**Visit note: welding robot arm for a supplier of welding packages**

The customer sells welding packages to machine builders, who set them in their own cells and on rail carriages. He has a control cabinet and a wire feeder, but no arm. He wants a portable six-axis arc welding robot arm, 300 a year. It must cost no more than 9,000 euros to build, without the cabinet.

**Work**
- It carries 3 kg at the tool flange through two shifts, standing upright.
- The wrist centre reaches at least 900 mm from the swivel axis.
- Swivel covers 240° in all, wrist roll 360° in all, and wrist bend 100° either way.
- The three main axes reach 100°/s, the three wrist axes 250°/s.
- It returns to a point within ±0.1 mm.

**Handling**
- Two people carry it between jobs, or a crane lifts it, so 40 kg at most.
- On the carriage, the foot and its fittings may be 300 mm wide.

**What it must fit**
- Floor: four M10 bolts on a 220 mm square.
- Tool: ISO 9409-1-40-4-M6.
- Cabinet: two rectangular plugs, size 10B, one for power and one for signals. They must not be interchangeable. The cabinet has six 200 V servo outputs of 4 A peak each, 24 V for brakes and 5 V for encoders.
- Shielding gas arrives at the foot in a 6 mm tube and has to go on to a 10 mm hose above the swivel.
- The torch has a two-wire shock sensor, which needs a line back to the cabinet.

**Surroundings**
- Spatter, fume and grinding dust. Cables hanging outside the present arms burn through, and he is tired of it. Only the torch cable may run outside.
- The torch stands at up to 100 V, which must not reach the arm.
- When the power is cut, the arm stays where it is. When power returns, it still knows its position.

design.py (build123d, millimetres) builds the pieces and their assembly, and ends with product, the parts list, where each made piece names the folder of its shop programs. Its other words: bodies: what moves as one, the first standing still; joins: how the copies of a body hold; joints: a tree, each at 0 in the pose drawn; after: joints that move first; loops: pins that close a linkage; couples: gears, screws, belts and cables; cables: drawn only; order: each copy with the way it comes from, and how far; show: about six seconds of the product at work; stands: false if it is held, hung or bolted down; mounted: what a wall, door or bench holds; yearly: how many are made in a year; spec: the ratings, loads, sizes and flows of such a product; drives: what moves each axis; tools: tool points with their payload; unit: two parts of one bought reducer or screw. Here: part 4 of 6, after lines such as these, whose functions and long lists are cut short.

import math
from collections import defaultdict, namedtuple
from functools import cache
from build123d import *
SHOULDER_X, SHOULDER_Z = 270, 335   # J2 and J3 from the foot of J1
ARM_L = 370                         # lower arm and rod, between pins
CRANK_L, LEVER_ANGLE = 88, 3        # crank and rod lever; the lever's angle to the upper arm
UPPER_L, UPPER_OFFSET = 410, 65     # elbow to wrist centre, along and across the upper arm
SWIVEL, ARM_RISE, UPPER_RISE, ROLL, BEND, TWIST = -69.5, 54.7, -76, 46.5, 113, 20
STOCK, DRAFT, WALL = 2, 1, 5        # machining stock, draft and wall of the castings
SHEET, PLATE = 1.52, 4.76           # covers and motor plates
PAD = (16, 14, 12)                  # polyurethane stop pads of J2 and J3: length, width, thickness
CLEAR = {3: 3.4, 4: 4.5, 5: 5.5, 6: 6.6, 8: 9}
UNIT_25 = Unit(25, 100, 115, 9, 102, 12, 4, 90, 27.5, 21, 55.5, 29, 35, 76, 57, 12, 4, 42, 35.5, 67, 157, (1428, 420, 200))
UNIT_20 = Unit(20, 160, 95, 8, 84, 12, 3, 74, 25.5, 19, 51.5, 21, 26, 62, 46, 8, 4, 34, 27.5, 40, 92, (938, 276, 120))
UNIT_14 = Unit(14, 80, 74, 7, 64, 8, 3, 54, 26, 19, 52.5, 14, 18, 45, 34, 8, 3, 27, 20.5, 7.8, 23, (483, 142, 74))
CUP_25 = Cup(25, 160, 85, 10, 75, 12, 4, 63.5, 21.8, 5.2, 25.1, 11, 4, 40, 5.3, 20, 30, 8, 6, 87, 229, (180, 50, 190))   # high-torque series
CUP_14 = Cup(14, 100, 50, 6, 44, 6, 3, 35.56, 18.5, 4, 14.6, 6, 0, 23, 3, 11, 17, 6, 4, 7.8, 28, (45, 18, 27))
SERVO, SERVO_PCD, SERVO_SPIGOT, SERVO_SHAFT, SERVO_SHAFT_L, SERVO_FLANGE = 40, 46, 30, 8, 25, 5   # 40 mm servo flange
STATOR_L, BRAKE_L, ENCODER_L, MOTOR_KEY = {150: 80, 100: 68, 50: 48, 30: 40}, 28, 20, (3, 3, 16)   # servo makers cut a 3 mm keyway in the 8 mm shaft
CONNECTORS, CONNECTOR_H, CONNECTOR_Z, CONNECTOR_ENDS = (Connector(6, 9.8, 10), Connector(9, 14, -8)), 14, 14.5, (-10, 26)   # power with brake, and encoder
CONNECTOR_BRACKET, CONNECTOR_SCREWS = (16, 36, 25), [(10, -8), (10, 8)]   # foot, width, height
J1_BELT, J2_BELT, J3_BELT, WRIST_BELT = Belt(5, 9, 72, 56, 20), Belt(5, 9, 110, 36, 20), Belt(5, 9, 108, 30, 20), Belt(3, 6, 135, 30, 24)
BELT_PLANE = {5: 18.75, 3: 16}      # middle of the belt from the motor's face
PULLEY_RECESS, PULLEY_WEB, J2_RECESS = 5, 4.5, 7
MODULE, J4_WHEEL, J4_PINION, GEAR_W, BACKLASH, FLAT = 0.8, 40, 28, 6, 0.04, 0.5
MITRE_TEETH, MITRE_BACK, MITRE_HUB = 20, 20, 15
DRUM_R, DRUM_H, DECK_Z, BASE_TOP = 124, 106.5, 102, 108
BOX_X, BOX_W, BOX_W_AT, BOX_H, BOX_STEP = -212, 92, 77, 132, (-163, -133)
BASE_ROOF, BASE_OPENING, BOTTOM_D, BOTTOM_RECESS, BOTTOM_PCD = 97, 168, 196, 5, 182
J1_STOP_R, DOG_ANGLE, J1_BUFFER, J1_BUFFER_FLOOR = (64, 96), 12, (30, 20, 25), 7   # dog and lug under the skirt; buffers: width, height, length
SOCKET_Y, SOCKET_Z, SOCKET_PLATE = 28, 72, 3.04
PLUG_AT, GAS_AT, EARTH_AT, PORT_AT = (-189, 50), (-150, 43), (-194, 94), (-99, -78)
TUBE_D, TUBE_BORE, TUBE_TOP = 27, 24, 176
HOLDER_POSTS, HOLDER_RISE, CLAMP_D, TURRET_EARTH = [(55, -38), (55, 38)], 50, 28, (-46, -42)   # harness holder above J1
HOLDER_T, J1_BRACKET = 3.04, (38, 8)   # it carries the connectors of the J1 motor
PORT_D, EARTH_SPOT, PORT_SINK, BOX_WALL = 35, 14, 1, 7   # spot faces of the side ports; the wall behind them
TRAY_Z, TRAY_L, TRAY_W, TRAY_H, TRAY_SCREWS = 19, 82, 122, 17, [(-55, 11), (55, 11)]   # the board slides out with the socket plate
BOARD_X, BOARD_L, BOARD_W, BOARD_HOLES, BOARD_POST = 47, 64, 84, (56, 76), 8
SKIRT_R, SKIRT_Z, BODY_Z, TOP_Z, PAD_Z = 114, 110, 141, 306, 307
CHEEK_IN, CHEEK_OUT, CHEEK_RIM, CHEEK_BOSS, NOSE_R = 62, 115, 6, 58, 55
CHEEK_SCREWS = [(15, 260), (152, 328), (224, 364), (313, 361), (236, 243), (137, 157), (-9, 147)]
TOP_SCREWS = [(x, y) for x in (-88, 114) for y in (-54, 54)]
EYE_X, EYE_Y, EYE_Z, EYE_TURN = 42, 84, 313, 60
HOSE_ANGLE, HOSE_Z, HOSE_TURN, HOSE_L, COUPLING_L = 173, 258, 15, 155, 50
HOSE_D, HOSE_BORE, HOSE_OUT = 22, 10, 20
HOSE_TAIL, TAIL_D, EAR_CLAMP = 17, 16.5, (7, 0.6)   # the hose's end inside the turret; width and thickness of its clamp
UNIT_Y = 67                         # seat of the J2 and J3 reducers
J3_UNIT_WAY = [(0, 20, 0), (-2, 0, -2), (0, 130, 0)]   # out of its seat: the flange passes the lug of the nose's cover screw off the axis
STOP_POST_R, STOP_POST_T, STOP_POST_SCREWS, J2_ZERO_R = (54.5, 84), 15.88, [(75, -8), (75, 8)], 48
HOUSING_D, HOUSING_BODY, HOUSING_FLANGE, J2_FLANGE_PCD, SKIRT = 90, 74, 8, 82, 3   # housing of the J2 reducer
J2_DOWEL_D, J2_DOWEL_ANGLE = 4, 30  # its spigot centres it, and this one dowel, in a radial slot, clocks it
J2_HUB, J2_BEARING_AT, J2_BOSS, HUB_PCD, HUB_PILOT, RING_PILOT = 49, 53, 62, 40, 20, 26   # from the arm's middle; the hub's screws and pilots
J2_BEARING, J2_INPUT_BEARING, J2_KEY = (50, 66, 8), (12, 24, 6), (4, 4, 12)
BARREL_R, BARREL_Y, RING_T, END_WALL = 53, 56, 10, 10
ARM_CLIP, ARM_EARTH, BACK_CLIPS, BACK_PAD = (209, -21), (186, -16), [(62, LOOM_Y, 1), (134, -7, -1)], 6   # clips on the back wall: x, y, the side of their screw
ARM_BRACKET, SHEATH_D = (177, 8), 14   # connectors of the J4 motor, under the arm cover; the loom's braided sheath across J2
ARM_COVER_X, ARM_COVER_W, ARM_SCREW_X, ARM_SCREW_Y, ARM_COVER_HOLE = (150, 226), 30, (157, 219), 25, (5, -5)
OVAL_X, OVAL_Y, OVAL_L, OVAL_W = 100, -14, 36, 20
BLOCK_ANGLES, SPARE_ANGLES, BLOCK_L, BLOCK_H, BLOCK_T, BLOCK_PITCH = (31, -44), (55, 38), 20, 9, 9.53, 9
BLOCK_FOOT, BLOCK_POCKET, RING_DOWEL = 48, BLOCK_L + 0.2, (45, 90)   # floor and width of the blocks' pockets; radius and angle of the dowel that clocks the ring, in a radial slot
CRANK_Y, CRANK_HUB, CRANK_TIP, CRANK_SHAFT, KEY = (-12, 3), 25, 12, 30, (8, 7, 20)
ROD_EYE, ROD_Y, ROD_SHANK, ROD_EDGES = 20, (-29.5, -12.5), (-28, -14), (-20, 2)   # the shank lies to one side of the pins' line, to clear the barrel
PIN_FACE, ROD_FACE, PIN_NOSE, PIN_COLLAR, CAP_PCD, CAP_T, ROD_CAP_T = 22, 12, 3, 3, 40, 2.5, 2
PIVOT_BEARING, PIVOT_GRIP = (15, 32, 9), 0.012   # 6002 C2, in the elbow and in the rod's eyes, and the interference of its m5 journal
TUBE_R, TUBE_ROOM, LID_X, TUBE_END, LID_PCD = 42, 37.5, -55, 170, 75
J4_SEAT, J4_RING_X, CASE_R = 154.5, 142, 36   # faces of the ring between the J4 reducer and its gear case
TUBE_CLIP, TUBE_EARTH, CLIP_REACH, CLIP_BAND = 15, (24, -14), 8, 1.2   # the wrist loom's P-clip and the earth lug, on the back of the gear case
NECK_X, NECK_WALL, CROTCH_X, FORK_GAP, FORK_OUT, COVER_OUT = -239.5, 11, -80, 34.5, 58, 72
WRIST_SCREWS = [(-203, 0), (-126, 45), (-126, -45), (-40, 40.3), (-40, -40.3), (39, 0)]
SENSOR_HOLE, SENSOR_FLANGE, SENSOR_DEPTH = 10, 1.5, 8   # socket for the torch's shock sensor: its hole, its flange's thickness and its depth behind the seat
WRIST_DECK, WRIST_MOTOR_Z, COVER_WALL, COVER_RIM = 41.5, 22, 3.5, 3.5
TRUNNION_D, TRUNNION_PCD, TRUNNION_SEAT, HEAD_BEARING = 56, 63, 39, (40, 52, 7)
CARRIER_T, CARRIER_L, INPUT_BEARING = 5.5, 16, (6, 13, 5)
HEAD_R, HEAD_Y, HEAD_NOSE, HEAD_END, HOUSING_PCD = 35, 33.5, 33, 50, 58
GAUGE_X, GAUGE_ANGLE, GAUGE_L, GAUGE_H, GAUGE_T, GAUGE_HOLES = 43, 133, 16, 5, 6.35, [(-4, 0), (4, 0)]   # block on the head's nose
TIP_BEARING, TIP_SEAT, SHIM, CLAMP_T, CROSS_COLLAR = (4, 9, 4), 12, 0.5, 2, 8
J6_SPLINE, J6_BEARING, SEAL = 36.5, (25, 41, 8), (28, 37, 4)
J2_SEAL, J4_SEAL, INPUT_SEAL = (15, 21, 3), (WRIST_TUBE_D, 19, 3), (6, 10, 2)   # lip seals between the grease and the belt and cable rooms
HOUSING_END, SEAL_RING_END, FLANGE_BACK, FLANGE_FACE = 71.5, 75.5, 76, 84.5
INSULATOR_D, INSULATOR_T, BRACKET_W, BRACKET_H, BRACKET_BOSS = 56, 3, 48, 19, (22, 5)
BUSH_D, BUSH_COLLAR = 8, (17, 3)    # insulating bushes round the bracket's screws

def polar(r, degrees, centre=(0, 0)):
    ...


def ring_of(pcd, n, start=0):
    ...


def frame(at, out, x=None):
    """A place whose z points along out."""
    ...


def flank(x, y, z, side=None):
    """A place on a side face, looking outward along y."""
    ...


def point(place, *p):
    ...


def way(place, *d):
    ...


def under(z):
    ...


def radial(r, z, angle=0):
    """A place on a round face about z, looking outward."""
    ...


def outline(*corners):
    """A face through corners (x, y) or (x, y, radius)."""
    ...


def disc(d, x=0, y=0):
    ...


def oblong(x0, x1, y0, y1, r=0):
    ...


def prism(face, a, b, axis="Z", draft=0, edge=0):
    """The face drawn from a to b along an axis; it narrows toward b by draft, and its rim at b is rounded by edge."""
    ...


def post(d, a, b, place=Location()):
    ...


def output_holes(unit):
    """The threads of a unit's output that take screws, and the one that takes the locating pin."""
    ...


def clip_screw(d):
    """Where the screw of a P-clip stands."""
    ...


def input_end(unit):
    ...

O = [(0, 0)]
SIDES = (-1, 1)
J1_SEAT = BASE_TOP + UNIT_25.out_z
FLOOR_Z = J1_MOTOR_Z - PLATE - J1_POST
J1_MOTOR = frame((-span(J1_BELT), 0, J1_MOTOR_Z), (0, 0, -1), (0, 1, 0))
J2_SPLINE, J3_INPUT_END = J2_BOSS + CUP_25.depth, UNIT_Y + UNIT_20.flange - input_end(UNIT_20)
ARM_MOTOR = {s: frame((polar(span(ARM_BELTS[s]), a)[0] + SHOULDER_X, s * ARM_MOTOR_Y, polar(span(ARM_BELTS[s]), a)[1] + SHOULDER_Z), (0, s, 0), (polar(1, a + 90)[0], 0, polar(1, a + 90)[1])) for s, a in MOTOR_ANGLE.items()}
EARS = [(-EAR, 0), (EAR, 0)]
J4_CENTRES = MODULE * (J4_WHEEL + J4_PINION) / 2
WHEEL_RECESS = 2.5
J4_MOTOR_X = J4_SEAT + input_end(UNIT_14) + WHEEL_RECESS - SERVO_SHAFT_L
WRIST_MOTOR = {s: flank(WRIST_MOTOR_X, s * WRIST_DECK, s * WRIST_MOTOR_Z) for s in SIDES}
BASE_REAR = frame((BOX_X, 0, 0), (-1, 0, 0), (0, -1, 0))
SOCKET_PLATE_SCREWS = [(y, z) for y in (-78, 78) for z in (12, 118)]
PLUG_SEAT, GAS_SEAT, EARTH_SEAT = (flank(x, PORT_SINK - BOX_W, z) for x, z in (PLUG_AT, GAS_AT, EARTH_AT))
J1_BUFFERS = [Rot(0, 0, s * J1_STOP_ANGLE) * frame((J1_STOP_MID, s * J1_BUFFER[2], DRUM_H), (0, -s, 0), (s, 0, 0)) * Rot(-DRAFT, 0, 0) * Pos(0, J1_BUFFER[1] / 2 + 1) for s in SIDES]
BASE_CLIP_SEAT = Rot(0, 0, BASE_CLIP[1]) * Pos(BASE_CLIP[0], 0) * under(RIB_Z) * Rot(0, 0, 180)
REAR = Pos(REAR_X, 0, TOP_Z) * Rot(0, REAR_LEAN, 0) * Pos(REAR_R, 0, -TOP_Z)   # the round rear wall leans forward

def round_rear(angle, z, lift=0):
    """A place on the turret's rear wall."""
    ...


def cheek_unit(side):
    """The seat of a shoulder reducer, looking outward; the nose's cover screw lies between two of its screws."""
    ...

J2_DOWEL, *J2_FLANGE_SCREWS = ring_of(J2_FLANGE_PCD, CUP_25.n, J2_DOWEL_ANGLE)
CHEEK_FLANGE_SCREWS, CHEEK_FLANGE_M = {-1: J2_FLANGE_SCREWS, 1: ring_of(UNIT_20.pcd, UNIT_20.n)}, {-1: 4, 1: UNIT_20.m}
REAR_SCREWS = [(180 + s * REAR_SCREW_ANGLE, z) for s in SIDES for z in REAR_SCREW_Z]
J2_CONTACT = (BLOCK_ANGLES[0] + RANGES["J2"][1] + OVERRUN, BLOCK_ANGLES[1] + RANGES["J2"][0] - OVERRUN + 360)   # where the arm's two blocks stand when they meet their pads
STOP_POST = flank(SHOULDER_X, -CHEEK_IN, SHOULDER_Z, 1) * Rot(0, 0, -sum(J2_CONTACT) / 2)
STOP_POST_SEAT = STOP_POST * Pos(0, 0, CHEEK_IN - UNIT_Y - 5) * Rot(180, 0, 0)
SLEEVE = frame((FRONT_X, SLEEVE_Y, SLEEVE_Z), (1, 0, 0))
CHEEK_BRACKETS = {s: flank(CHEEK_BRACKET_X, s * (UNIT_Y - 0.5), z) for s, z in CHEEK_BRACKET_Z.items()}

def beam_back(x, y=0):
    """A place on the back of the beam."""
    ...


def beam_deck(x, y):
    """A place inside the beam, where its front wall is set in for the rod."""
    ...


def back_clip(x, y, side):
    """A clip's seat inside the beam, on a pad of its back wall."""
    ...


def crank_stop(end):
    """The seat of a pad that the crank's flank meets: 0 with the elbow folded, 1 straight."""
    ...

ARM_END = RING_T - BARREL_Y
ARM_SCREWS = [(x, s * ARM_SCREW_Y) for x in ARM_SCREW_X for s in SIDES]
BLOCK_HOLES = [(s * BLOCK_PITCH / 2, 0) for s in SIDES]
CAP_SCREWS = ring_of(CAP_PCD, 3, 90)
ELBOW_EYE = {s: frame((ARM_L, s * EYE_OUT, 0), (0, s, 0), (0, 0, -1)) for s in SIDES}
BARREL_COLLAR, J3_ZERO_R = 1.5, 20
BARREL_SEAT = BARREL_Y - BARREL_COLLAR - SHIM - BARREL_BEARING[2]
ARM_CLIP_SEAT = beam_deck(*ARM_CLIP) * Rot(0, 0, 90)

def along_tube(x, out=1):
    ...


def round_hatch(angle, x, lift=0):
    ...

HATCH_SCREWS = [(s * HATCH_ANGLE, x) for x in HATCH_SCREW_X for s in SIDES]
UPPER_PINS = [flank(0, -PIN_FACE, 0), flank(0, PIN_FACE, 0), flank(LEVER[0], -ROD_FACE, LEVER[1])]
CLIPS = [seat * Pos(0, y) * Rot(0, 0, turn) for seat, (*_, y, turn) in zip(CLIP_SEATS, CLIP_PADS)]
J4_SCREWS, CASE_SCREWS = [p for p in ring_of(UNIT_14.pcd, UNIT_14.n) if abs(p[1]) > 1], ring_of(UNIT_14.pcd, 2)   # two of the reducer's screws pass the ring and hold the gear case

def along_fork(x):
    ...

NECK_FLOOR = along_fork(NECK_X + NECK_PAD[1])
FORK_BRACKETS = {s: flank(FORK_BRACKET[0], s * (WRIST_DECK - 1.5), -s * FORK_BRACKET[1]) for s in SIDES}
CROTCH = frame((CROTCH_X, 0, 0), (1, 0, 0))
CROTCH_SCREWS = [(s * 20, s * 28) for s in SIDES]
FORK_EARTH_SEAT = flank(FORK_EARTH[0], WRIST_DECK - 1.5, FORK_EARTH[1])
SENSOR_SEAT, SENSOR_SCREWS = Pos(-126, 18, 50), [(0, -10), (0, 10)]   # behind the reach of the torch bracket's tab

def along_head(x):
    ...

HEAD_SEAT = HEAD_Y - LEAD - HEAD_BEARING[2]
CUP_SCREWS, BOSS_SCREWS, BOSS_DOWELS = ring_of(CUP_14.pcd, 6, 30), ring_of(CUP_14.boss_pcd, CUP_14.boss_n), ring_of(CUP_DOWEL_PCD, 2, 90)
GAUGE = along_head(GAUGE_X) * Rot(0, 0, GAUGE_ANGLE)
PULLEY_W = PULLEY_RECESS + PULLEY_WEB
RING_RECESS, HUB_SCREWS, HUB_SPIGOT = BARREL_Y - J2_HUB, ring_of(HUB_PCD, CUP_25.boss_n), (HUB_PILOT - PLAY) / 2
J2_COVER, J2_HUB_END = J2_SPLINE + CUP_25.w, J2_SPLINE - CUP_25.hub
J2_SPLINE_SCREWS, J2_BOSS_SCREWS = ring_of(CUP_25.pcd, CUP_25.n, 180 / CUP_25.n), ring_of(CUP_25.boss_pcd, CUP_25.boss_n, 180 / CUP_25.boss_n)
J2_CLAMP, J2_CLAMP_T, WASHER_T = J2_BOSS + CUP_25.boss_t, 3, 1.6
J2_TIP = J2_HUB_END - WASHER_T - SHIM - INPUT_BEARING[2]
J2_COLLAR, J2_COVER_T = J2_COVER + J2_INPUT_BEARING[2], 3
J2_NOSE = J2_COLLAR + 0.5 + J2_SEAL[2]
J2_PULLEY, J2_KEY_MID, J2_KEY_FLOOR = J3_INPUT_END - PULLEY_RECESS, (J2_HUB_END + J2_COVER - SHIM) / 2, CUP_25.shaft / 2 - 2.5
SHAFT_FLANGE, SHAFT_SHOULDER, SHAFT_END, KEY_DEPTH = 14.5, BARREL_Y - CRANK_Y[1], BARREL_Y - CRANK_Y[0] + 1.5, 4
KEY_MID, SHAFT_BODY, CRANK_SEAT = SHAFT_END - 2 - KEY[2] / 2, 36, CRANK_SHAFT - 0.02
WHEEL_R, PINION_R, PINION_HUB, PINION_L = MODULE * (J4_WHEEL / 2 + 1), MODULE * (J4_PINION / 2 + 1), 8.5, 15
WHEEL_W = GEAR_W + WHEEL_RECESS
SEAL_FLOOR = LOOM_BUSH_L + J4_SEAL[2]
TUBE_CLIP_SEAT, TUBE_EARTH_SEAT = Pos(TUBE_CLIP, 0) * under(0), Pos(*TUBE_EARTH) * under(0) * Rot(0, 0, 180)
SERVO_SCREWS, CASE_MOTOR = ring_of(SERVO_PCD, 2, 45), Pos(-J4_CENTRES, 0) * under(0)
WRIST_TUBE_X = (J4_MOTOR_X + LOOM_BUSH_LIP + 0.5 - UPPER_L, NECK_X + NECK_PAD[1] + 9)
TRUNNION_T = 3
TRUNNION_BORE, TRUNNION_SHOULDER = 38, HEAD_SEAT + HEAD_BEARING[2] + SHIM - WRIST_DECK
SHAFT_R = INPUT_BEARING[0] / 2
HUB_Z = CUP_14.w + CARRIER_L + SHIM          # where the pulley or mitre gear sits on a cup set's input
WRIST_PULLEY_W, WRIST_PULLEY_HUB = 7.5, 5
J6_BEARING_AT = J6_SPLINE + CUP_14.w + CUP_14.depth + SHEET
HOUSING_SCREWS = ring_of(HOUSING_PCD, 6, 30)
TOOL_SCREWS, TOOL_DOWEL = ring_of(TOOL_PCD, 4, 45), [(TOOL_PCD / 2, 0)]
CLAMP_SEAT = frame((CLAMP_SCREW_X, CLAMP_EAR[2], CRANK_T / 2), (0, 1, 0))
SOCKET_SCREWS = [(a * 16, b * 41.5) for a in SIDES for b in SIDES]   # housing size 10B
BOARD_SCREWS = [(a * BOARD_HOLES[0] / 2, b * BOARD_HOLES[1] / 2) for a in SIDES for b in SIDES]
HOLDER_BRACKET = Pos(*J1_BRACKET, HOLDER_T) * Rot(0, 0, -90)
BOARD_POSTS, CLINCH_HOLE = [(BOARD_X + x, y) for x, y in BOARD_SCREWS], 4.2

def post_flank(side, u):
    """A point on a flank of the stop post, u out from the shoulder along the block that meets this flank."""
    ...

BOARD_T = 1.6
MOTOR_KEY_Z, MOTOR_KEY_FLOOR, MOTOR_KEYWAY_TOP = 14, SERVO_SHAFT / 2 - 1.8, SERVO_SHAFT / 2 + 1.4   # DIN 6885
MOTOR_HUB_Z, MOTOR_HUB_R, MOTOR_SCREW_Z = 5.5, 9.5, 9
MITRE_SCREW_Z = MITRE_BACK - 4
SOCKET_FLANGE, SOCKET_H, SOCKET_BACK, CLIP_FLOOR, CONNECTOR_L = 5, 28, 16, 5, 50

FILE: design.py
@cache
def make_conduit_clip():
    half = [(13, 0), (13, 21), (8.5, 27), (9.5, 29.5), (7, 30), (5.5, 24)]
    with BuildPart() as p:
        add(prism(outline(*half, *[(-y, z) for y, z in half[::-1]]), -8, 8, "X"))
        add([prism(oblong(-11, 11, 2, 21, 1), s * 5.5, s * 10, "X") for s in SIDES], mode=Mode.SUBTRACT)
        add(prism(disc(20, 0, 18), -8, 8, "X") & prism(oblong(-11, 11, 0, 23), -8, 8, "X"))
        add([prism(disc(16, 0, 18), -10, 10, "X"), post(CLEAR[4], 0, 20), post(8.2, CLIP_FLOOR, 16)], mode=Mode.SUBTRACT)
    return p.part


# ================================================================ the links' frames
BASE = Location()
TURRET = Rot(0, 0, SWIVEL)
SHOULDER = TURRET * Pos(SHOULDER_X, 0, SHOULDER_Z)
ARM = SHOULDER * Rot(0, -ARM_RISE, 0)
CRANK = SHOULDER * Rot(0, -UPPER_RISE - LEVER_ANGLE, 0)
ROD = CRANK * Pos(CRANK_L, 0, 0) * Rot(0, UPPER_RISE + LEVER_ANGLE - ARM_RISE, 0)
UPPER = ARM * Pos(ARM_L, 0, 0) * Rot(0, ARM_RISE - UPPER_RISE, 0)
FORK = UPPER * Pos(UPPER_L, 0, UPPER_OFFSET) * Rot(-ROLL, 0, 0)
HEAD = FORK * Rot(0, BEND, 0)
FLIP = Rot(180, 0, 0)
UP, DOWN, AHEAD = (0, 0, 1), (0, 0, -1), (1, 0, 0)


def belt_place(motor, belt, hub):
    """The middle of a belt on its large pulley, with x toward the motor."""
    mid, up = point(motor, 0, 0, BELT_PLANE[belt.pitch]), way(motor, 0, 0, 1)
    along = mid - hub - up * (mid - hub).dot(up)
    return frame(mid - along, up, along)


def clocked(place, like):
    """The place, turned about its z until its x lies as that of another."""
    return frame(place.position, way(place, 0, 0, 1), way(like, 1, 0, 0))


MOTORS = {"J1": TURRET * J1_MOTOR, "J2": TURRET * ARM_MOTOR[-1], "J3": TURRET * ARM_MOTOR[1], "J4": UPPER * along_tube(J4_MOTOR_X) * Pos(-J4_CENTRES, 0), "J5": FORK * WRIST_MOTOR[1], "J6": FORK * WRIST_MOTOR[-1]}
WATTS = {"J1": 100, "J2": 150, "J3": 150, "J4": 50, "J5": 30, "J6": 30}
CARRIES_MOTOR = {"J1": "turret", "J2": "turret", "J3": "turret", "J4": "upper arm", "J5": "fork", "J6": "fork"}
STATORS = {**MOTORS, "J2": MOTORS["J2"] * Rot(0, 0, 90), "J4": MOTORS["J4"] * Rot(0, 0, 180), **{j: MOTORS[j] * Rot(0, 0, -90) for j in ("J5", "J6")}}   # their outlets look toward the leads' way
PLATES = {**MOTORS, **{j: MOTORS[j] * Pos(0, 0, PLATE) * FLIP for j in ("J2", "J5", "J6")}}
BELT_OF = {"J1": J1_BELT, "J2": J2_BELT, "J3": J3_BELT, "J5": WRIST_BELT, "J6": WRIST_BELT}
BELTS = {j: belt_place(MOTORS[j], BELT_OF[j], hub.position) for j, hub in (("J1", TURRET), ("J2", SHOULDER), ("J3", SHOULDER), ("J5", FORK), ("J6", FORK))}
UNIT_OF = {"J1": UNIT_25, "J3": UNIT_20, "J4": UNIT_14}
UNITS = {"J1": TURRET * under(J1_SEAT), "J3": TURRET * cheek_unit(1) * Pos(0, 0, UNIT_20.flange) * FLIP, "J4": UPPER * along_tube(J4_SEAT)}
INPUTS = {j: clocked(UNITS[j], BELTS.get(j, UNITS[j])) for j in UNITS}
J2_DRIVE = TURRET * cheek_unit(-1) * Pos(0, 0, -UNIT_Y)
CUPS = {"J2": J2_DRIVE * Pos(0, 0, J2_SPLINE), "J5": FORK * flank(0, TRUNNION_SEAT, 0), "J6": HEAD * along_head(J6_SPLINE + CUP_14.w) * FLIP}
CROSS = clocked(FORK * flank(0, 0, 0, -1), BELTS["J6"])
MESH = math.degrees(math.atan2(way(CROSS, 1, 0, 0).dot(way(HEAD, 0, 0, 1)), way(CROSS, 1, 0, 0).dot(way(HEAD, 1, 0, 0))))
TWIST_GEAR = HEAD * frame((0, 0, 0), (1, 0, 0), (0, -1, 0)) * Rot(0, 0, 180 / MITRE_TEETH - MESH)
INPUTS |= {j: clocked(CUPS[j], BELTS[j] if j != "J6" else TWIST_GEAR) for j in CUPS}
NOSE = HEAD * along_head(0)
TOOL = NOSE * Rot(0, 0, TWIST - 90)
SOCKETS = [BASE_REAR * Pos(s * SOCKET_Y, SOCKET_Z, SOCKET_PLATE) for s in SIDES]
TRAY = Pos(BOX_X, 0, TRAY_Z)
BOARD = TRAY * Pos(BOARD_X, 0, BOARD_POST) * Rot(0, 0, 180)
EARTH, GAS_NUT = (seat * Pos(0, 0, PORT_SINK - BOX_WALL) * FLIP for seat in (EARTH_SEAT, GAS_SEAT))
HOSE_FOOT = TURRET * round_rear(HOSE_ANGLE, HOSE_Z, SHEET) * Rot(0, 0, HOSE_TURN)
GAS_ELBOW = HOSE_FOOT * Pos(0, 0, -HOSE_TAIL) * Rot(0, 0, 30)
CONNECTOR = TURRET * SLEEVE * Pos(0, 0, -WALL - 3)
CASE = UPPER * along_tube(J4_MOTOR_X)
LUGS = {"turret": TURRET * Pos(*TURRET_EARTH, FLOOR_Z) * Rot(0, 0, -40), "lower arm": ARM * beam_deck(*ARM_EARTH) * Rot(0, 0, 180), "upper arm": CASE * TUBE_EARTH_SEAT, "fork": FORK * FORK_EARTH_SEAT * Rot(0, 0, -90)}
ARM_CLIPS = [ARM * back_clip(*clip) for clip in BACK_CLIPS]
ELBOW_TIES = {"lower arm": ARM * frame((250, -10, -8), (1, 0.2, 0), DOWN), "upper arm": UPPER * Pos(1, 0, 19)}   # they keep the elbow's bending from the J4 motor's plugs and outlets
HOLDER = TURRET * Pos(0, 0, FLOOR_Z + HOLDER_RISE)
BRACKETS = {"J1": HOLDER * HOLDER_BRACKET, "J2": TURRET * CHEEK_BRACKETS[-1], "J3": TURRET * CHEEK_BRACKETS[1], "J4": ARM * beam_deck(*ARM_BRACKET), "J5": FORK * FORK_BRACKETS[1], "J6": FORK * FORK_BRACKETS[-1]}
CARRIES_BRACKET = {**CARRIES_MOTOR, "J4": "lower arm"}

# ================================================================ order of assembly
PLACES, BODIES, JOINS, NAMED = defaultdict(list), defaultdict(list), [], {}
SCREW_KINDS = {"Cap": "ISO4762", "Button": "ISO7380", "Set": "ISO4026"}
MOTOR_KINDS = {150: "Shoulder", 100: "Main", 50: "Roll", 30: "Wrist"}
SCREWS, DOWELS = {}, {}   # all screws go in with medium thread locker


def fit(name, body, *places, out=(0, 0, 1), travel=40, path=None, call=None, join=None):
    """Sets copies of a piece on a body, and gives their step: they come in along out, or along a path, as seen from the first place."""
    copies = [f"{name}-{len(PLACES[name]) + k + 1}" for k in range(len(places))]
    PLACES[name] += places
    BODIES[body] += copies
    NAMED[call] = copies[0]
    JOINS.extend([copy, join[0], join[1]] for copy in copies if join)
    return {"put": copies, **moved(places[0], out, travel, path)}


def moved(place, out, travel, path):
    return {"path": [list(way(place, *move)) for move in path]} if path else {"from": list(way(place, *out)), "travel": travel}


def together(*steps):
    return {**steps[0], "put": [copy for step in steps for copy in step["put"]]}


def built(name, steps, place, out=(0, 0, 1), travel=60, path=None):
    """A group that is built on the bench and then put in."""
    return [{"group": name, "steps": steps}, {"put": ["@" + name], **moved(place, out, travel, path)}]


def screws(kind, m, length, body, place, points=O, lift=0, flip=False):
    name = f"{kind} screw M{m}x{length}"
    SCREWS[name] = f"{SCREW_KINDS[kind]} M{m}x{length}"
    return fit(name, body, *[place * Pos(*p, lift) * (FLIP if flip else Pos()) for p in points], travel=length + 6)


def dowels(d, length, body, place, points, depth, host):
    """Pins that are pressed in one piece, to this depth, and pushed into the next."""
    DOWELS[f"Dowel {d}x{length}"] = d, length
    return fit(f"Dowel {d}x{length}", body, *[place * Pos(*p, -depth) for p in points], travel=length, join=(host, "press"))


def set_screw(body, place, z, shaft_r, length, m=3):
    return screws("Set", m, length, body, place * radial(shaft_r - FLAT + length, z))


def bearing(name, outer, inner, place, housing, shaft, out=(0, 0, 1), how="press"):
    """outer, inner: the bodies of its rings; housing, shaft: the copies that they sit on, or None where a ring is pushed in and shut in.
    An inner ring that cannot be backed is not pressed: its shaft slides in with a retaining compound that lets go for service ("glue")."""
    return together(fit(f"{name} outer ring", outer, place, out=out, travel=30, join=housing and (housing, "press")), fit(f"{name} inner ring", inner, place, join=shaft and (shaft, how)))


def motor(axis, shaft):
    body, kind = CARRIES_MOTOR[axis], MOTOR_KINDS[WATTS[axis]]
    return together(fit(f"{kind} motor stator", body, STATORS[axis], call=f"{axis} stator"), fit(f"{kind} motor rotor", f"{axis} motor", shaft, call=f"{axis} rotor"),
                    fit(f"{kind} motor brake", body, STATORS[axis]), fit(f"{kind} motor encoder", body, STATORS[axis]))


def hub_screws(body, place, z, seat_r, length):
    """One set screw bears on the key or flat, the other on the shaft, at a right angle."""
    return [screws("Set", 3, n, body, place * radial(r + n, z, angle)) for r, n, angle in ((seat_r, length, 0), (SERVO_SHAFT / 2, 5, 90))]


def servo(axis, plate, path=None):
    """A motor with its plate and its pulley; the pulleys of J1 to J3 are keyed."""
    place, belt, spinner = MOTORS[axis], BELT_OF[axis], f"{axis} motor"
    shaft, keyed = clocked(place, BELTS[axis]) * Rot(0, 0, belt.teeth % 2 * 180 / belt.small), belt is not WRIST_BELT
    steps = [motor(axis, shaft), {**fit(plate, CARRIES_MOTOR[axis], PLATES[axis]), **moved(place, UP, 40, None)}, screws("Cap", 4, 10, CARRIES_MOTOR[axis], STATORS[axis], SERVO_SCREWS, -SERVO_FLANGE, True)]
    if keyed:
        steps.append(fit("Motor key", spinner, shaft * radial(MOTOR_KEY_FLOOR, MOTOR_KEY_Z), travel=6, join=(NAMED[f"{axis} rotor"], "press")))
    steps += [fit("Main motor pulley" if keyed else "Wrist motor pulley", spinner, shaft, call=f"{axis} small wheel"),
              *hub_screws(spinner, shaft, MOTOR_SCREW_Z, *((MOTOR_KEY_FLOOR + MOTOR_KEY[1], 4) if keyed else (SERVO_SHAFT / 2 - FLAT, 5)))]
    return built(f"{axis} drive", steps, place, travel=150, path=path)


def roll_drive():
    """Seal and bush go on to the tube in view, from the lid, the seal over a fitting cone; the motor with its pinion and the inner screw follow, and the outer screw goes in by the hatch."""
    shaft = MOTORS["J4"] * Rot(0, 0, 180 / J4_PINION)
    hub = shaft * Pos(0, 0, SERVO_SHAFT_L - PINION_L)
    return [
        fit("Tube seal", "upper arm", CASE * under(SEAL_FLOOR), travel=175, join=("Gear case-1", "press")), fit("Loom bush", "upper arm", CASE, out=DOWN, travel=175, join=("Gear case-1", "press")),
        *built("J4 drive", [motor("J4", shaft), fit("Roll pinion", "J4 motor", hub, call="J4 small wheel"), *hub_screws("J4 motor", hub, 4, SERVO_SHAFT / 2 - FLAT, 5)], shaft * Rot(0, 0, -180 / J4_PINION), path=[(0, 0, -25.5), (24, 0, 0), (0, 0, -170)]),
        *[{"put": screws("Cap", 4, 12, "upper arm", STATORS["J4"], [p], -SERVO_FLANGE, True)["put"], **moved(CASE, UP, 0, path)}
          for p, path in zip(SERVO_SCREWS, ([(0, 0, -14), (-30, 0, 0)], [(0, 0, -14), (8, 0, 0), (0, 0, -160)]))]]


def ear_screws(axis, length, flip=False):
    place, body = MOTORS[axis] * (FLIP if flip else Pos(0, 0, PLATE)), CARRIES_MOTOR[axis]
    return [fit("Washer M4", body, *[place * Pos(*e) for e in EARS], travel=10), screws("Cap", 4, length, body, place, EARS, 0.8)]


def belt_on(axis, name):
    return {"put": fit(name, CARRIES_MOTOR[axis], BELTS[axis], call=f"{axis} belt")["put"], "in_place": "threaded"}


def reducer(axis, housing, output, output_frame, pinned=True):
    """A hollow unit. A pin in its output guides the next link on to the recess that centres it."""
    size = f"Reducer {UNIT_OF[axis].size}"
    unit, face = UNIT_OF[axis], clocked(UNITS[axis], output_frame)
    steps = [together(fit(f"{size} housing", housing, UNITS[axis], travel=80), fit(f"{size} output", output, face, call=f"{axis} output"), fit(f"{size} input", f"{axis} input", INPUTS[axis], call=f"{axis} input"))]
    if pinned:
        steps.append(fit(f"Locating pin M{unit.out_m}", output, face * Pos(*output_holes(unit)[1], unit.out_z), travel=20))
    return steps


def input_wheel(axis, name, place, pcd, width, length):
    return [fit(name, f"{axis} input", place, travel=190, call=f"{axis} large wheel"), screws("Cap", 3, length, f"{axis} input", place, ring_of(pcd, 6), width)]


def unit_wheel(axis, name, recess, width, length):
    return input_wheel(axis, name, INPUTS[axis] * Pos(0, 0, input_end(UNIT_OF[axis]) + recess) * FLIP, UNIT_OF[axis].in_pcd, width, length)


def pin_screw(kind, place, body):
    """A washer and a screw clamp the bearing's inner ring, and with it the pin."""
    top = PIN_COLLAR + PIVOT_BEARING[2]
    return [fit("Large washer M6", body, place * Pos(0, 0, top), travel=12), screws(kind, 6, 25, body, place, O, top + WASHER_T)]


def earth_lug(body, **way_in):
    place = LUGS[body]
    return [fit("Earth lock washer M4", body, place, **way_in), fit("Earth lug M4", body, place * Pos(0, 0, 0.5), **way_in), screws("Button", 4, 6, body, place, O, 1.3)]


def p_clip(d, body, place, travel):
    foot = place * Pos(*clip_screw(d)[0], 2 * CLIP_BAND)
    return [fit(f"P-clip {d}", body, place, travel=travel), fit("Washer M4", body, foot, travel=travel), screws("Button", 4, 8, body, foot, O, 0.8)]


def carrier(body, shaft_body, place, shaft, sealed=True):
    """A carrier with its two bearings; between them a lip seal keeps the grease from the belt."""
    steps = [fit("Bearing carrier", body, place)]
    copy = steps[0]["put"][0]
    if sealed:
        steps.append(fit("Input seal", body, place * Pos(0, 0, (CARRIER_L - INPUT_SEAL[2]) / 2), travel=12, join=(copy, "press")))
    return [*steps, *[bearing("Input bearing", body, shaft_body, place * Pos(0, 0, z), copy, shaft, (0, 0, s)) for z, s in ((0, -1), (CARRIER_L - INPUT_BEARING[2], 1))]]


def cup_input(axis, body, shaft):
    """The shaft goes into the first bearing while an anvil backs its inner ring. The second bearing follows, pushed on both rings, with the shaft's end and the carrier on the anvil."""
    place, spinner = INPUTS[axis], f"{axis} input"
    *with_first_bearing, second_bearing = carrier(body, spinner, CUPS[axis] * Pos(0, 0, CUP_14.w), f"{shaft}-1", axis == "J5")
    return [*with_first_bearing, fit(shaft, spinner, place, travel=50), second_bearing, fit("Shim", spinner, place * Pos(0, 0, CUP_14.w - SHIM), out=DOWN, travel=20),
            fit("Wave generator 14", spinner, place, out=DOWN, travel=20, call=f"{axis} input"), set_screw(spinner, place, -CUP_14.hub / 2, SHAFT_R, 4),
            screws("Set", 3, 4, spinner, place * radial(SHAFT_R + 4, -CUP_14.hub / 2, 90)), fit("Shim", spinner, place * Pos(0, 0, HUB_Z - SHIM), travel=20)]


def cross_shaft(place):
    """The shaft goes into the first bearing up to its collar, on an anvil that reaches through the empty carrier. The seal and the second bearing follow over its end."""
    housing, seal, first_bearing, second_bearing = carrier("fork", "cross shaft", place, "Cross shaft-1")
    return [housing, first_bearing, fit("Cross shaft", "cross shaft", CROSS, out=DOWN), seal, second_bearing]


def flexspline(axis, body, place, host):
    floor = place * Pos(0, 0, CUP_14.boss_t - CUP_14.depth)
    return [dowels(3, 8, body, floor, BOSS_DOWELS, 8.2, host), fit("Flexspline 14", body, place, call=f"{axis} output", travel=50), fit("Clamp ring", body, floor, travel=50), screws("Cap", CUP_14.boss_m, 12, body, floor, BOSS_SCREWS, CLAMP_T)]


def wrist_pulley(axis, body, place):
    return [fit("Wrist pulley", body, place, travel=20, call=f"{axis} large wheel"), set_screw(body, place, WRIST_PULLEY_HUB / 2, SHAFT_R, 8)]


def cover(name, body, place, m, points, length=8, lift=SHEET):
    return [fit(name, body, place), screws("Button", m, length, body, place, points, lift)]


def holder():
    """A plate on two posts in the turret, whose rubber clamp grips the harness."""
    return [fit(f"Standoff M4x{HOLDER_RISE}", "turret", *[HOLDER * Pos(*p, -HOLDER_RISE) for p in HOLDER_POSTS], travel=180), fit("Harness holder", "turret", HOLDER, travel=180),
            screws("Button", 4, 8, "turret", HOLDER, HOLDER_POSTS, HOLDER_T), fit("Harness clamp", "turret", HOLDER, travel=12, join=("Harness holder-1", "snap"))]


def connectors(axis):
    """A motor's bracket, and its two connectors."""
    body, place = CARRIES_BRACKET[axis], BRACKETS[axis]
    by_the_cover = lambda *moves: [*moves, (0, 0, 50)] if axis == "J4" else None
    bracket = fit("Connector bracket", body, place, path=by_the_cover((0, 0, 10), (0, -ARM_BRACKET[1], 0)))
    return [bracket, screws("Button", 3, 6, body, place, CONNECTOR_SCREWS, SHEET),
            *[fit(name, body, place * Pos(0, c.y, CONNECTOR_Z), out=AHEAD, travel=13, path=by_the_cover((12, 0, 0), (0, 0, 19), (-10, -ARM_BRACKET[1] - c.y, 0)), join=(bracket["put"][0], "snap"))
              for name, c in zip(("Power connector", "Encoder connector"), CONNECTORS)]]


def swivel_steps():
    unit = UNITS["J1"]
    return [
        fit("Base", "base", BASE), fit("Cable tube", "base", Pos(0, 0, BASE_ROOF), out=DOWN, travel=190, join=("Base-1", "press")),
        *[step for seat in J1_BUFFERS for step in (fit("Swivel buffer", "base", seat, travel=15), fit("Washer M5", "base", seat * Pos(0, 0, J1_BUFFER_FLOOR), travel=25), screws("Cap", 5, 16, "base", seat, O, J1_BUFFER_FLOOR + 1))],
        *built("turret with reducer", [fit("Turret", "turret", TURRET), *reducer("J1", "turret", "base", BASE), screws("Cap", 4, 20, "turret", unit, ring_of(UNIT_25.pcd, UNIT_25.n), UNIT_25.flange)], BASE, travel=90),
        screws("Cap", 4, 16, "base", under(BASE_ROOF), output_holes(UNIT_25)[0]),
        *unit_wheel("J1", "Swivel pulley", PULLEY_RECESS, PULLEY_W, 8), *earth_lug("turret", path=[(0, 0, 60), (0, 40, 0), (0, 0, 130)]),
        *servo("J1", "Main motor plate", [(0, 0, -35), (0, 20, 0), (0, 0, -130)]), belt_on("J1", "Swivel belt"), *ear_screws("J1", 14, True), *holder()]


def shoulder_reducer_steps():
    """The J2 reducer, built round a cup set; the shims on its shaft are chosen for 0.05 of end float."""
    hub, shaft, spinner = ARM * flank(0, 0, 0, -1), INPUTS["J2"] * Pos(0, 0, -J2_SPLINE), "J2 input"
    hub_screw = lambda r, length, angle: screws("Set", 4, length, spinner, INPUTS["J2"] * radial(r + length, -CUP_25.hub / 2, angle))
    return [
        dowels(J2_DOWEL_D, 12, "turret", TURRET * cheek_unit(-1), [J2_DOWEL], 6.5, "Turret-1"),
        *built("J2 output", [
            fit("Shoulder housing", "turret", J2_DRIVE), bearing("Shoulder bearing", "turret", "lower arm", J2_DRIVE * Pos(0, 0, J2_BEARING_AT), "Shoulder housing-1", "Shoulder hub-1", DOWN),
            fit("Shoulder hub", "lower arm", hub, out=DOWN, travel=25), fit("Flexspline 25", "lower arm", hub * Pos(0, 0, J2_SPLINE) * Rot(0, 0, 180 / CUP_25.boss_n), call="J2 output"),
            fit("Shoulder clamp", "lower arm", hub), screws("Cap", 6, 16, "lower arm", hub, J2_BOSS_SCREWS, J2_CLAMP + J2_CLAMP_T)], J2_DRIVE, travel=90),
        screws("Cap", 4, 16, "turret", J2_DRIVE, CHEEK_FLANGE_SCREWS[-1], UNIT_Y + HOUSING_FLANGE), screws("Cap", 6, 20, "lower arm", ARM * flank(0, ARM_END + END_WALL, 0, 1), HUB_SCREWS),
        fit("Circular spline 25", "turret", CUPS["J2"]),
        *built("J2 input", [
            fit("Shoulder cover", "turret", J2_DRIVE), bearing("Generator bearing", "turret", spinner, J2_DRIVE * Pos(0, 0, J2_COVER), "Shoulder cover-1", "Shoulder shaft-1", DOWN),
            fit("Generator seal", "turret", J2_DRIVE * Pos(0, 0, J2_NOSE - J2_SEAL[2]), travel=10, join=("Shoulder cover-1", "press")), fit("Shoulder shaft", spinner, shaft),
            fit("Large shim", spinner, shaft * Pos(0, 0, J2_COVER - SHIM), out=DOWN, travel=30), fit("Small key", spinner, shaft * radial(J2_KEY_FLOOR, J2_KEY_MID), travel=15, join=("Shoulder shaft-1", "press")),
            fit("Wave generator 25", spinner, INPUTS["J2"], out=DOWN, travel=30, call="J2 input"), hub_screw(J2_KEY_FLOOR + J2_KEY[1], 5, 0), hub_screw(CUP_25.shaft / 2, 6, 90),
            fit("Large washer M6", spinner, shaft * Pos(0, 0, J2_HUB_END - WASHER_T), out=DOWN, travel=12), fit("Shim", spinner, shaft * Pos(0, 0, J2_TIP + INPUT_BEARING[2]), out=DOWN, travel=12),
            bearing("Input bearing", "lower arm", spinner, hub * Pos(0, 0, J2_TIP), None, "Shoulder shaft-1", DOWN)], J2_DRIVE),
        screws("Cap", 4, 20, "turret", J2_DRIVE, J2_SPLINE_SCREWS, J2_COVER + J2_COVER_T), *input_wheel("J2", "Large pulley", shaft * Pos(0, 0, J2_PULLEY), UNIT_25.in_pcd, PULLEY_W, 6)]


def shoulder_steps():
    ring, crank, shaft = ARM * flank(0, -BARREL_Y, 0, 1), CRANK * flank(0, CRANK_Y[1], 0, -1) * Rot(0, 0, -90), CRANK * flank(0, BARREL_Y, 0, -1) * Rot(0, 0, -90)
    blocks = [ring * Rot(0, 0, -a) * Pos(0, 0, (RING_T - BLOCK_T) / 2) for a in BLOCK_ANGLES]
    stop_post = TURRET * STOP_POST
    post_pads = [stop_post * frame((*post_flank(s, BARREL_R + 0.5 + PAD[0] / 2), STOP_POST_T / 2 + 0.5), (*polar(1, s * ((J2_CONTACT[1] - J2_CONTACT[0]) / 2 + 90)), 0), (0, 0, 1)) * Rot(0, 0, 90) for s in SIDES]
    steps = [
        *built("stop post with pads", [fit("Stop post", "turret", stop_post), *[fit("Stop pad", "turret", pad, travel=10, join=("Stop post-1", "glue")) for pad in post_pads]], stop_post, travel=20),
        screws("Cap", 8, 25, "turret", TURRET * STOP_POST_SEAT, STOP_POST_SCREWS),
        *built("lower arm with ring", [
            fit("Lower arm", "lower arm", ARM), *[fit("Stop pad", "lower arm", ARM * crank_stop(end), travel=10, join=("Lower arm-1", "glue")) for end in (0, 1)],
            dowels(4, 10, "lower arm", ARM * flank(0, ARM_END, 0), [polar(*RING_DOWEL)], 5, "Lower arm-1"), fit("Stop ring", "lower arm", ring, out=DOWN, travel=20),
            *[step for block in blocks for step in (fit("Stop block", "lower arm", block, out=(1, 0, 0), travel=15), screws("Cap", 4, 20, "lower arm", block * radial(BARREL_R + BLOCK_H, BLOCK_T / 2), BLOCK_HOLES))],
            bearing("Barrel bearing", "lower arm", "crank", ARM * flank(0, BARREL_SEAT, 0), "Lower arm-1", "Crank shaft-1", how="glue")], SHOULDER, (1, 0, 0), 140),
        *shoulder_reducer_steps(), fit("Crank", "crank", crank, out=(-0.4, 1, 0), travel=90, join=("Crank shaft-1", "clamp")),
        *built("J3 reducer with shaft", [   # the shaft slides through bearing and crank; its shim is chosen to leave the arm no end float
            *reducer("J3", "turret", "crank", CRANK * Rot(0, 90, 0), False), fit("Crank shaft", "crank", shaft, travel=10), screws("Cap", 4, 20, "crank", shaft, ring_of(UNIT_20.out_pcd, UNIT_20.out_n), SHAFT_FLANGE),
            fit("Large key", "crank", shaft * radial(CRANK_SHAFT / 2 - KEY_DEPTH, KEY_MID), travel=15, join=("Crank shaft-1", "press")), fit("Barrel shim", "crank", shaft * Pos(0, 0, BARREL_COLLAR), travel=75)], TURRET, path=J3_UNIT_WAY),
        screws("Cap", 3, 16, "turret", UNITS["J3"], CHEEK_FLANGE_SCREWS[1], flip=True), screws("Cap", 8, 35, "crank", crank * CLAMP_SEAT),
        *unit_wheel("J3", "Small pulley", PULLEY_RECESS, PULLEY_W, 8)]
    for axis, belt in (("J2", "Shoulder belt"), ("J3", "Elbow belt")):
        steps += [*servo(axis, "Main motor plate"), belt_on(axis, belt), *ear_screws(axis, 14)]
    return steps


def head_steps():
    housing, rear = NOSE, NOSE * Pos(0, 0, J6_BEARING_AT)
    return [
        fit("Head", "head", HEAD), bearing("Tip bearing", "head", "cross shaft", HEAD * flank(0, TIP_SEAT, 0), "Head-1", None),
        *[bearing("Head bearing", "head", "fork", HEAD * flank(0, s * HEAD_SEAT, 0), "Head-1", f"Trunnion-{k}", how="glue") for k, s in enumerate(SIDES, 1)],
        *built("J6 input", [*cup_input("J6", "head", "Twist shaft"), fit("Mitre gear", "J6 input", TWIST_GEAR, out=DOWN, travel=20, call="J6 gear"), set_screw("J6 input", TWIST_GEAR, MITRE_SCREW_Z, SHAFT_R, 4)], NOSE),
        fit("Circular spline 14", "head", CUPS["J6"], out=DOWN), screws("Cap", 3, 16, "head", NOSE, CUP_SCREWS, J6_SPLINE + CUP_14.w),
        *built("J6 output", [
            fit("Bearing housing", "head", housing), bearing("Flange bearing", "head", "flange", rear, "Bearing housing-1", None),
            fit("Seal ring", "head", housing, travel=10), fit("Shaft seal", "head", NOSE * Pos(0, 0, SEAL_RING_END - SEAL[2]), travel=10, join=("Seal ring-1", "press")),
            fit("Tool flange", "flange", TOOL, travel=30), fit("Joint spacer", "flange", TOOL * Pos(0, 0, J6_BEARING_AT) * FLIP, travel=25), *flexspline("J6", "flange", clocked(CUPS["J6"], TOOL), "Tool flange-1")], NOSE),
        screws("Cap", 3, 30, "head", housing, HOUSING_SCREWS, SEAL_RING_END),
        fit("Gauge block", "head", HEAD * GAUGE, out=AHEAD, travel=10), screws("Button", 3, 10, "head", HEAD * GAUGE * radial(HEAD_NOSE + GAUGE_H, GAUGE_T / 2), GAUGE_HOLES)]

def upper_arm_steps():
    sides = {s: FORK * flank(0, s * WRIST_DECK, 0) for s in SIDES}
    cross_carrier = FORK * flank(0, -TRUNNION_SEAT, 0)
    steps = [
        fit("Upper arm", "upper arm", UPPER), *reducer("J4", "upper arm", "fork", UNITS["J4"] * Rot(0, 0, -ROLL)), screws("Cap", 3, 16, "upper arm", UNITS["J4"], J4_SCREWS, UNIT_14.flange),
        *unit_wheel("J4", "Roll wheel", WHEEL_RECESS, WHEEL_W, 10), fit("Gear case", "upper arm", CASE, path=[(0, 0, -29.5), (-100, 0, 0)]), screws("Cap", 3, 30, "upper arm", UNITS["J4"], CASE_SCREWS, UNIT_14.flange),
        *built("fork with tube", [fit("Fork", "fork", FORK), fit("Wrist tube", "fork", FORK * along_fork(WRIST_TUBE_X[0]), out=DOWN, travel=30, join=("Fork-1", "press"))], FORK, (1, 0, 0), 80),
        screws("Cap", 3, 16, "fork", FORK * NECK_FLOOR, output_holes(UNIT_14)[0]), *roll_drive(), fit("Wrist sleeve", "fork", FORK * along_fork(WRIST_TUBE_X[1]), travel=150, join=("Wrist tube-1", "press")),
        *cover("Crotch plate", "fork", FORK * CROTCH, 3, CROTCH_SCREWS, 6), fit("Bend stop", "fork", FORK, out=AHEAD, travel=20, join=("Crotch plate-1", "glue")),
        *built("head", head_steps(), FORK, (1, 0, 0), 130)]
    for s in SIDES:   # the trunnions slide into the head's bearings; their shims are chosen to leave the head no end float
        steps += [*built(f"{'right' if s < 0 else 'left'} trunnion", [fit("Trunnion", "fork", sides[s]), fit("Head shim", "fork", sides[s] * Pos(0, 0, TRUNNION_SHOULDER - SHIM), out=DOWN, travel=12)], sides[s], travel=40),
                  screws("Cap", 3, 10, "fork", sides[s], ring_of(TRUNNION_PCD, 6, 30), TRUNNION_T)]
    steps += [
        *flexspline("J5", "head", clocked(CUPS["J5"], HEAD), "Head-1"), fit("Circular spline 14", "fork", CUPS["J5"]), *built("J5 input", cup_input("J5", "fork", "Bend shaft"), CUPS["J5"]),
        screws("Cap", 3, 16, "fork", CUPS["J5"], CUP_SCREWS, CUP_14.w + CARRIER_T), *wrist_pulley("J5", "J5 input", INPUTS["J5"] * Pos(0, 0, HUB_Z)),
        *built("cross shaft", [
            *cross_shaft(cross_carrier), fit("Mitre gear", "cross shaft", CROSS, out=DOWN, travel=50, call="cross gear"), set_screw("cross shaft", CROSS, MITRE_SCREW_Z, SHAFT_R, 4)], CROSS, travel=90),
        screws("Cap", 3, 10, "fork", cross_carrier, CUP_SCREWS, CARRIER_T), *wrist_pulley("J6", "cross shaft", CROSS * Pos(0, 0, TRUNNION_SEAT + HUB_Z))]
    for axis in ("J5", "J6"):
        steps += [*servo(axis, "Wrist motor plate"), belt_on(axis, "Wrist belt"), *ear_screws(axis, 14)]
    return steps


def pivot(place, body, eye_body, eye, seat):
    """A bearing with its pin pressed in; the pin's nose is set in its seat with retaining compound."""
    pin = fit("Pivot pin", body, place, out=DOWN, travel=15, join=(seat, "glue"))
    return [bearing("Pivot bearing", eye_body, body, place * Pos(0, 0, PIN_COLLAR), eye, pin["put"][0]), pin]


def linkage_steps():
    rod_pins = [(CRANK * flank(CRANK_L, -ROD_FACE, 0), "crank"), (UPPER * UPPER_PINS[2], "upper arm")]
    steps = built("upper arm with wrist", upper_arm_steps(), ARM, (1, 0, 0), 120)
    for s, seat in zip(SIDES, UPPER_PINS):   # each shim is chosen so that its cap nips the outer ring by 0.02 and leaves the elbow no side float
        place, cap = UPPER * seat, ARM * ELBOW_EYE[s]
        steps += [*built(f"{'right' if s < 0 else 'left'} elbow pivot", pivot(place, "upper arm", "lower arm", "Lower arm-1", "Upper arm-1"), place, travel=40), *pin_screw("Cap", place, "upper arm"),
                  fit("Elbow shim", "lower arm", place * Pos(0, 0, PIN_COLLAR + PIVOT_BEARING[2]), travel=15), fit("Elbow cap", "lower arm", cap), screws("Cap", 3, 8, "lower arm", cap, CAP_SCREWS, CAP_T)]
    steps += arm_wiring_steps()
    steps += built("rod with pivots", [fit("Rod", "rod", ROD), *[step for place, body in rod_pins for step in pivot(place, body, "rod", "Rod-1", f"{body.capitalize()}-1")]], ROD, (0, -1, 0), 150)
    for place, body in rod_pins:
        steps += [*pin_screw("Button", place, body), fit("Rod cap", "rod", place * Pos(0, 0, -ROD_Y[0] - ROD_FACE), travel=12, join=("Rod-1", "press"))]
    return steps


def arm_wiring_steps():
    """The arm's harness is drawn in from the turret, before the rod closes the lower arm's window. Its ends carry only their crimped contacts, which are clicked into the sockets afterwards."""
    return [
        fit("Cable sleeve", "turret", TURRET * SLEEVE, travel=12, join=("Turret-1", "snap")), fit("Arm connector", "turret", CONNECTOR, path=[(0, 0, -9), (0, 1.5, 0), (0, 0, -21), (0, 60, 0)], join=("Cable sleeve-1", "press")),
        *[step for seat in ARM_CLIPS for step in p_clip(SHEATH_D, "lower arm", seat, 16)], *p_clip(12, "lower arm", ARM * ARM_CLIP_SEAT, 16), *earth_lug("lower arm", path=[(0, 0, 10), (-8, -10, 0), (0, 0, 60)]),
        *earth_lug("upper arm", travel=165), *p_clip(12, "upper arm", CASE * TUBE_CLIP_SEAT, 110), *earth_lug("fork", travel=30), *[step for axis in ("J4", "J5", "J6") for step in connectors(axis)],
        *[{"put": fit("Cable tie", body, place)["put"], "in_place": "tied"} for body, place in ELBOW_TIES.items()]]


def wiring_steps():
    """What the harness passes, is held by and ends on."""
    tray_foot = TRAY * frame((SHEET, 0, 0), (1, 0, 0))
    return [
        *p_clip(22, "base", BASE_CLIP_SEAT, 40), *[step for axis in ("J1", "J2", "J3") for step in connectors(axis)],
        fit("Sensor socket", "fork", FORK * SENSOR_SEAT, travel=12), screws("Button", 3, 6, "fork", FORK * SENSOR_SEAT, SENSOR_SCREWS, SENSOR_FLANGE),
        fit("Hole plug", "base", PLUG_SEAT, travel=12, join=("Base-1", "snap")), fit("Gas inlet", "base", GAS_SEAT), fit("Gas nut", "base", GAS_NUT, travel=20), screws("Button", 4, 8, "base", Pos(*PORT_AT, DRUM_H)),
        fit("Earth stud", "base", EARTH_SEAT), fit("Earth lock washer M6", "base", EARTH, travel=16), fit("Earth lug M6", "base", EARTH * Pos(0, 0, 0.7), travel=16), fit("Earth nut", "base", EARTH * Pos(0, 0, 1.5), travel=16),
        *built("socket plate with board", [
            fit("Socket plate", "base", BASE_REAR), fit("Socket", "base", SOCKETS[0]), fit("Signal socket", "base", SOCKETS[1]), *[screws("Cap", 3, 8, "base", socket, SOCKET_SCREWS, SOCKET_FLANGE) for socket in SOCKETS],
            *built("tray", [fit("Board tray", "base", TRAY), fit("Board standoff", "base", *[TRAY * Pos(*p) for p in BOARD_POSTS], out=DOWN, travel=12, join=("Board tray-1", "press"))], TRAY, AHEAD, 30),
            fit("Washer M3", "base", *[tray_foot * Pos(*p) for p in TRAY_SCREWS], travel=4), screws("Cap", 3, 5, "base", tray_foot, TRAY_SCREWS, 0.5),
            *cover("Backup board", "base", BOARD, 3, BOARD_SCREWS, 6, BOARD_T)], BASE_REAR, travel=100),
        screws("Button", 4, 10, "base", BASE_REAR, SOCKET_PLATE_SCREWS, SOCKET_PLATE)]


def closing_steps():
    tool = TOOL * Pos(0, 0, FLANGE_FACE)
    top = tool * Pos(0, 0, INSULATOR_T + BRACKET_H)
    steps = [
        *cover("Bottom plate", "base", under(BOTTOM_RECESS), 4, ring_of(BOTTOM_PCD, 4, 45)), *cover("Top cover", "turret", TURRET * Pos(0, 0, PAD_Z), 4, TOP_SCREWS),
        fit("Eyebolt", "turret", *[TURRET * Pos(EYE_X, s * EYE_Y, EYE_Z) * Rot(0, 0, EYE_TURN) for s in SIDES]),
        *built("rear cover with hose", [
            fit("Rear cover", "turret", TURRET * REAR * Rot(0, 0, 180)), fit("Hose", "turret", HOSE_FOOT, travel=12, join=("Rear cover-1", "snap")),
            fit("Hose clamp", "turret", GAS_ELBOW * Pos(0, 0, 2.5), out=DOWN, travel=15, join=("Hose-1", "crimp")), fit("Gas elbow", "turret", GAS_ELBOW, out=DOWN, travel=20, join=("Hose-1", "press")),
            fit("Hose coupling", "turret", HOSE_FOOT * frame((HOSE_L, 0, HOSE_OUT), (1, 0, 0)), join=("Hose-1", "crimp"))], TURRET * REAR, (-1, 0, 0), 55),
        *[screws("Button", 4, 8, "turret", TURRET * round_rear(a, z, SHEET)) for a, z in REAR_SCREWS],
        *cover("Arm cover", "lower arm", ARM * beam_back(ARM_COVER_X[0]), 3, [(x - ARM_COVER_X[0], y) for x, y in ARM_SCREWS], 6),
        fit("Oval plug", "lower arm", ARM * beam_back(OVAL_X, OVAL_Y), travel=12, join=("Lower arm-1", "snap")), *cover("Lid", "upper arm", UPPER * along_tube(LID_X, -1), 3, ring_of(LID_PCD, 4), 6),
        fit("Hatch", "upper arm", UPPER * along_tube(0) * Rot(0, 0, 180), out=(1, 0, 0)), *[screws("Button", 3, 6, "upper arm", UPPER * round_hatch(a, x, SHEET)) for a, x in HATCH_SCREWS]]
    for s, seat in zip(SIDES, CLIPS):
        cheek_face, clip = TURRET * Plane.XZ.offset(-s * CHEEK_OUT - (s > 0) * SHEET).location, UPPER * seat
        steps += [fit("Cheek cover", "turret", cheek_face, out=(0, 0, -s)), screws("Button", 4, 8, "turret", cheek_face, CHEEK_SCREWS, (s < 0) * SHEET, s > 0),
                  fit("Wrist cover", "fork", FORK * flank(0, s * FORK_OUT, 0)), screws("Cap", 3, 8, "fork", FORK * flank(0, s * FORK_OUT, 0), WRIST_SCREWS, COVER_RIM - 0.5),
                  fit("Conduit clip", "upper arm", clip), screws("Button", 4, 10, "upper arm", clip, O, CLIP_FLOOR)]
    return [*steps, fit("Dowel", "flange", tool * Pos(*TOOL_DOWEL[0], -5.8), travel=12, join=("Tool flange-1", "press")), fit("Insulator", "flange", tool, travel=15),
            fit("Torch bracket", "flange", tool * Pos(0, 0, INSULATOR_T), travel=15), fit("Insulating bush", "flange", *[top * Pos(*p) for p in TOOL_SCREWS], travel=25),
            fit("Washer M6", "flange", *[top * Pos(*p, BUSH_COLLAR[1]) for p in TOOL_SCREWS], travel=10), screws("Cap", 6, 35, "flange", top, TOOL_SCREWS, BUSH_COLLAR[1] + WASHER_T)]


ORDER = [*swivel_steps(), *shoulder_steps(), *linkage_steps(), *wiring_steps(), *closing_steps()]

# ================================================================ harness
# Robot cable for 360 degrees of twist a metre, with ETFE cores: six of 0.5 mm2 are 4.8 across, six of 0.25 mm2 4.0, six of 0.14 mm2 with a screen 3.6; the sensor's pair and the 1.5 mm2 earth lead are 2.4 each.
POWER_D, ENCODER_D, TRUNK_D, LEAD_D = {150: 4.8, 100: 4.8, 50: 4, 30: 4}, 3.6, 8, 2.4


def mark(body, place, at, heading):
    return body, point(place, *at), way(place, *heading).normalized()


def lane(marks, across, r, angle, twist=0):
    """One cable's way in a loom that follows the marks and is twisted evenly along them."""
    out = []
    for k, (body, at, heading) in enumerate(marks):
        across = (across - heading * across.dot(heading)).normalized()
        x, y = polar(r, angle + twist * k / max(len(marks) - 1, 1))
        out.append((body, at + across * x + heading.cross(across) * y, heading))
    return out


def cable(d, finish, marks):
    return {"d": d, "finish": finish, "through": [[body, list(at), list(heading)] for body, at, heading in marks]}


def through_clip(body, seat, d, along):
    return mark(body, seat, (0, 0, d / 2 + CLIP_BAND), (0, along, 0))


def swivel_coil(r, angle, z, fall):
    return mark("base", BASE, (*polar(r, angle), z), (*polar(1, angle - 90), -fall))


def in_tube(at, heading):
    """A point of a cable in the upper arm, from the axis of J4."""
    return mark("upper arm", UPPER * Pos(0, 0, UPPER_OFFSET), at, heading)


def roll_coil(k):
    """A point of the wrist loom's coil, k quarter turns from its top; it narrows toward the lid's bosses."""
    return in_tube((-3 - COIL_PITCH * k / 4, *polar(COIL_R - k / 8, 90 * k + 90)), (-COIL_PITCH / math.tau / COIL_R, *polar(1, 90 * k + 180)))


# Bows in the base, under its ribs, let the socket plate come out with its tray.
BASE_BOWS = [[mark("base", BASE, (x, y, z), (1, -0.9, 0)), mark("base", BASE, (-88, y / 2 - 46, z - 6), (1, 0.2, -0.1)), mark("base", BASE, (-72 - y / 3, -16, z - 7), (0, 1, 0))] for x, y, z in ((-140, -44, 50), (-120, -42, 65))]
# J1: from the clip under a rib the loom lies loose in three quarters of a turn, and rises through the tube to the turret's clamp: 590 free, 230 degrees a metre. It is untwisted at J1 = 0.
SWIVEL_LOOM = [through_clip("base", BASE_CLIP_SEAT, 22, -1), swivel_coil(80, 72, 51, 0.08), swivel_coil(84, 0, 42, 0.1), swivel_coil(80, -70, 31, 0.1), mark("base", BASE, (-40, -50, 24), (-0.45, 0.9, 0)),
               mark("base", BASE, (-18, -12, 30), (0.7, 0.55, 0.45)), mark("base", BASE, (0, 0, 70), UP), mark("base", BASE, (0, 0, BASE_ROOF), UP), mark("turret", BASE, (0, 0, TUBE_TOP), UP), mark("turret", BASE, (0, 0, FLOOR_Z + HOLDER_RISE + 8), UP)]
TURRET_LOOM = [mark("turret", TURRET, (14, -8, 258), (0.7, -0.2, 1)), mark("turret", CONNECTOR, (0, 0, -CONNECTOR_L - 20), UP), mark("turret", CONNECTOR, (0, 0, -CONNECTOR_L), UP)]
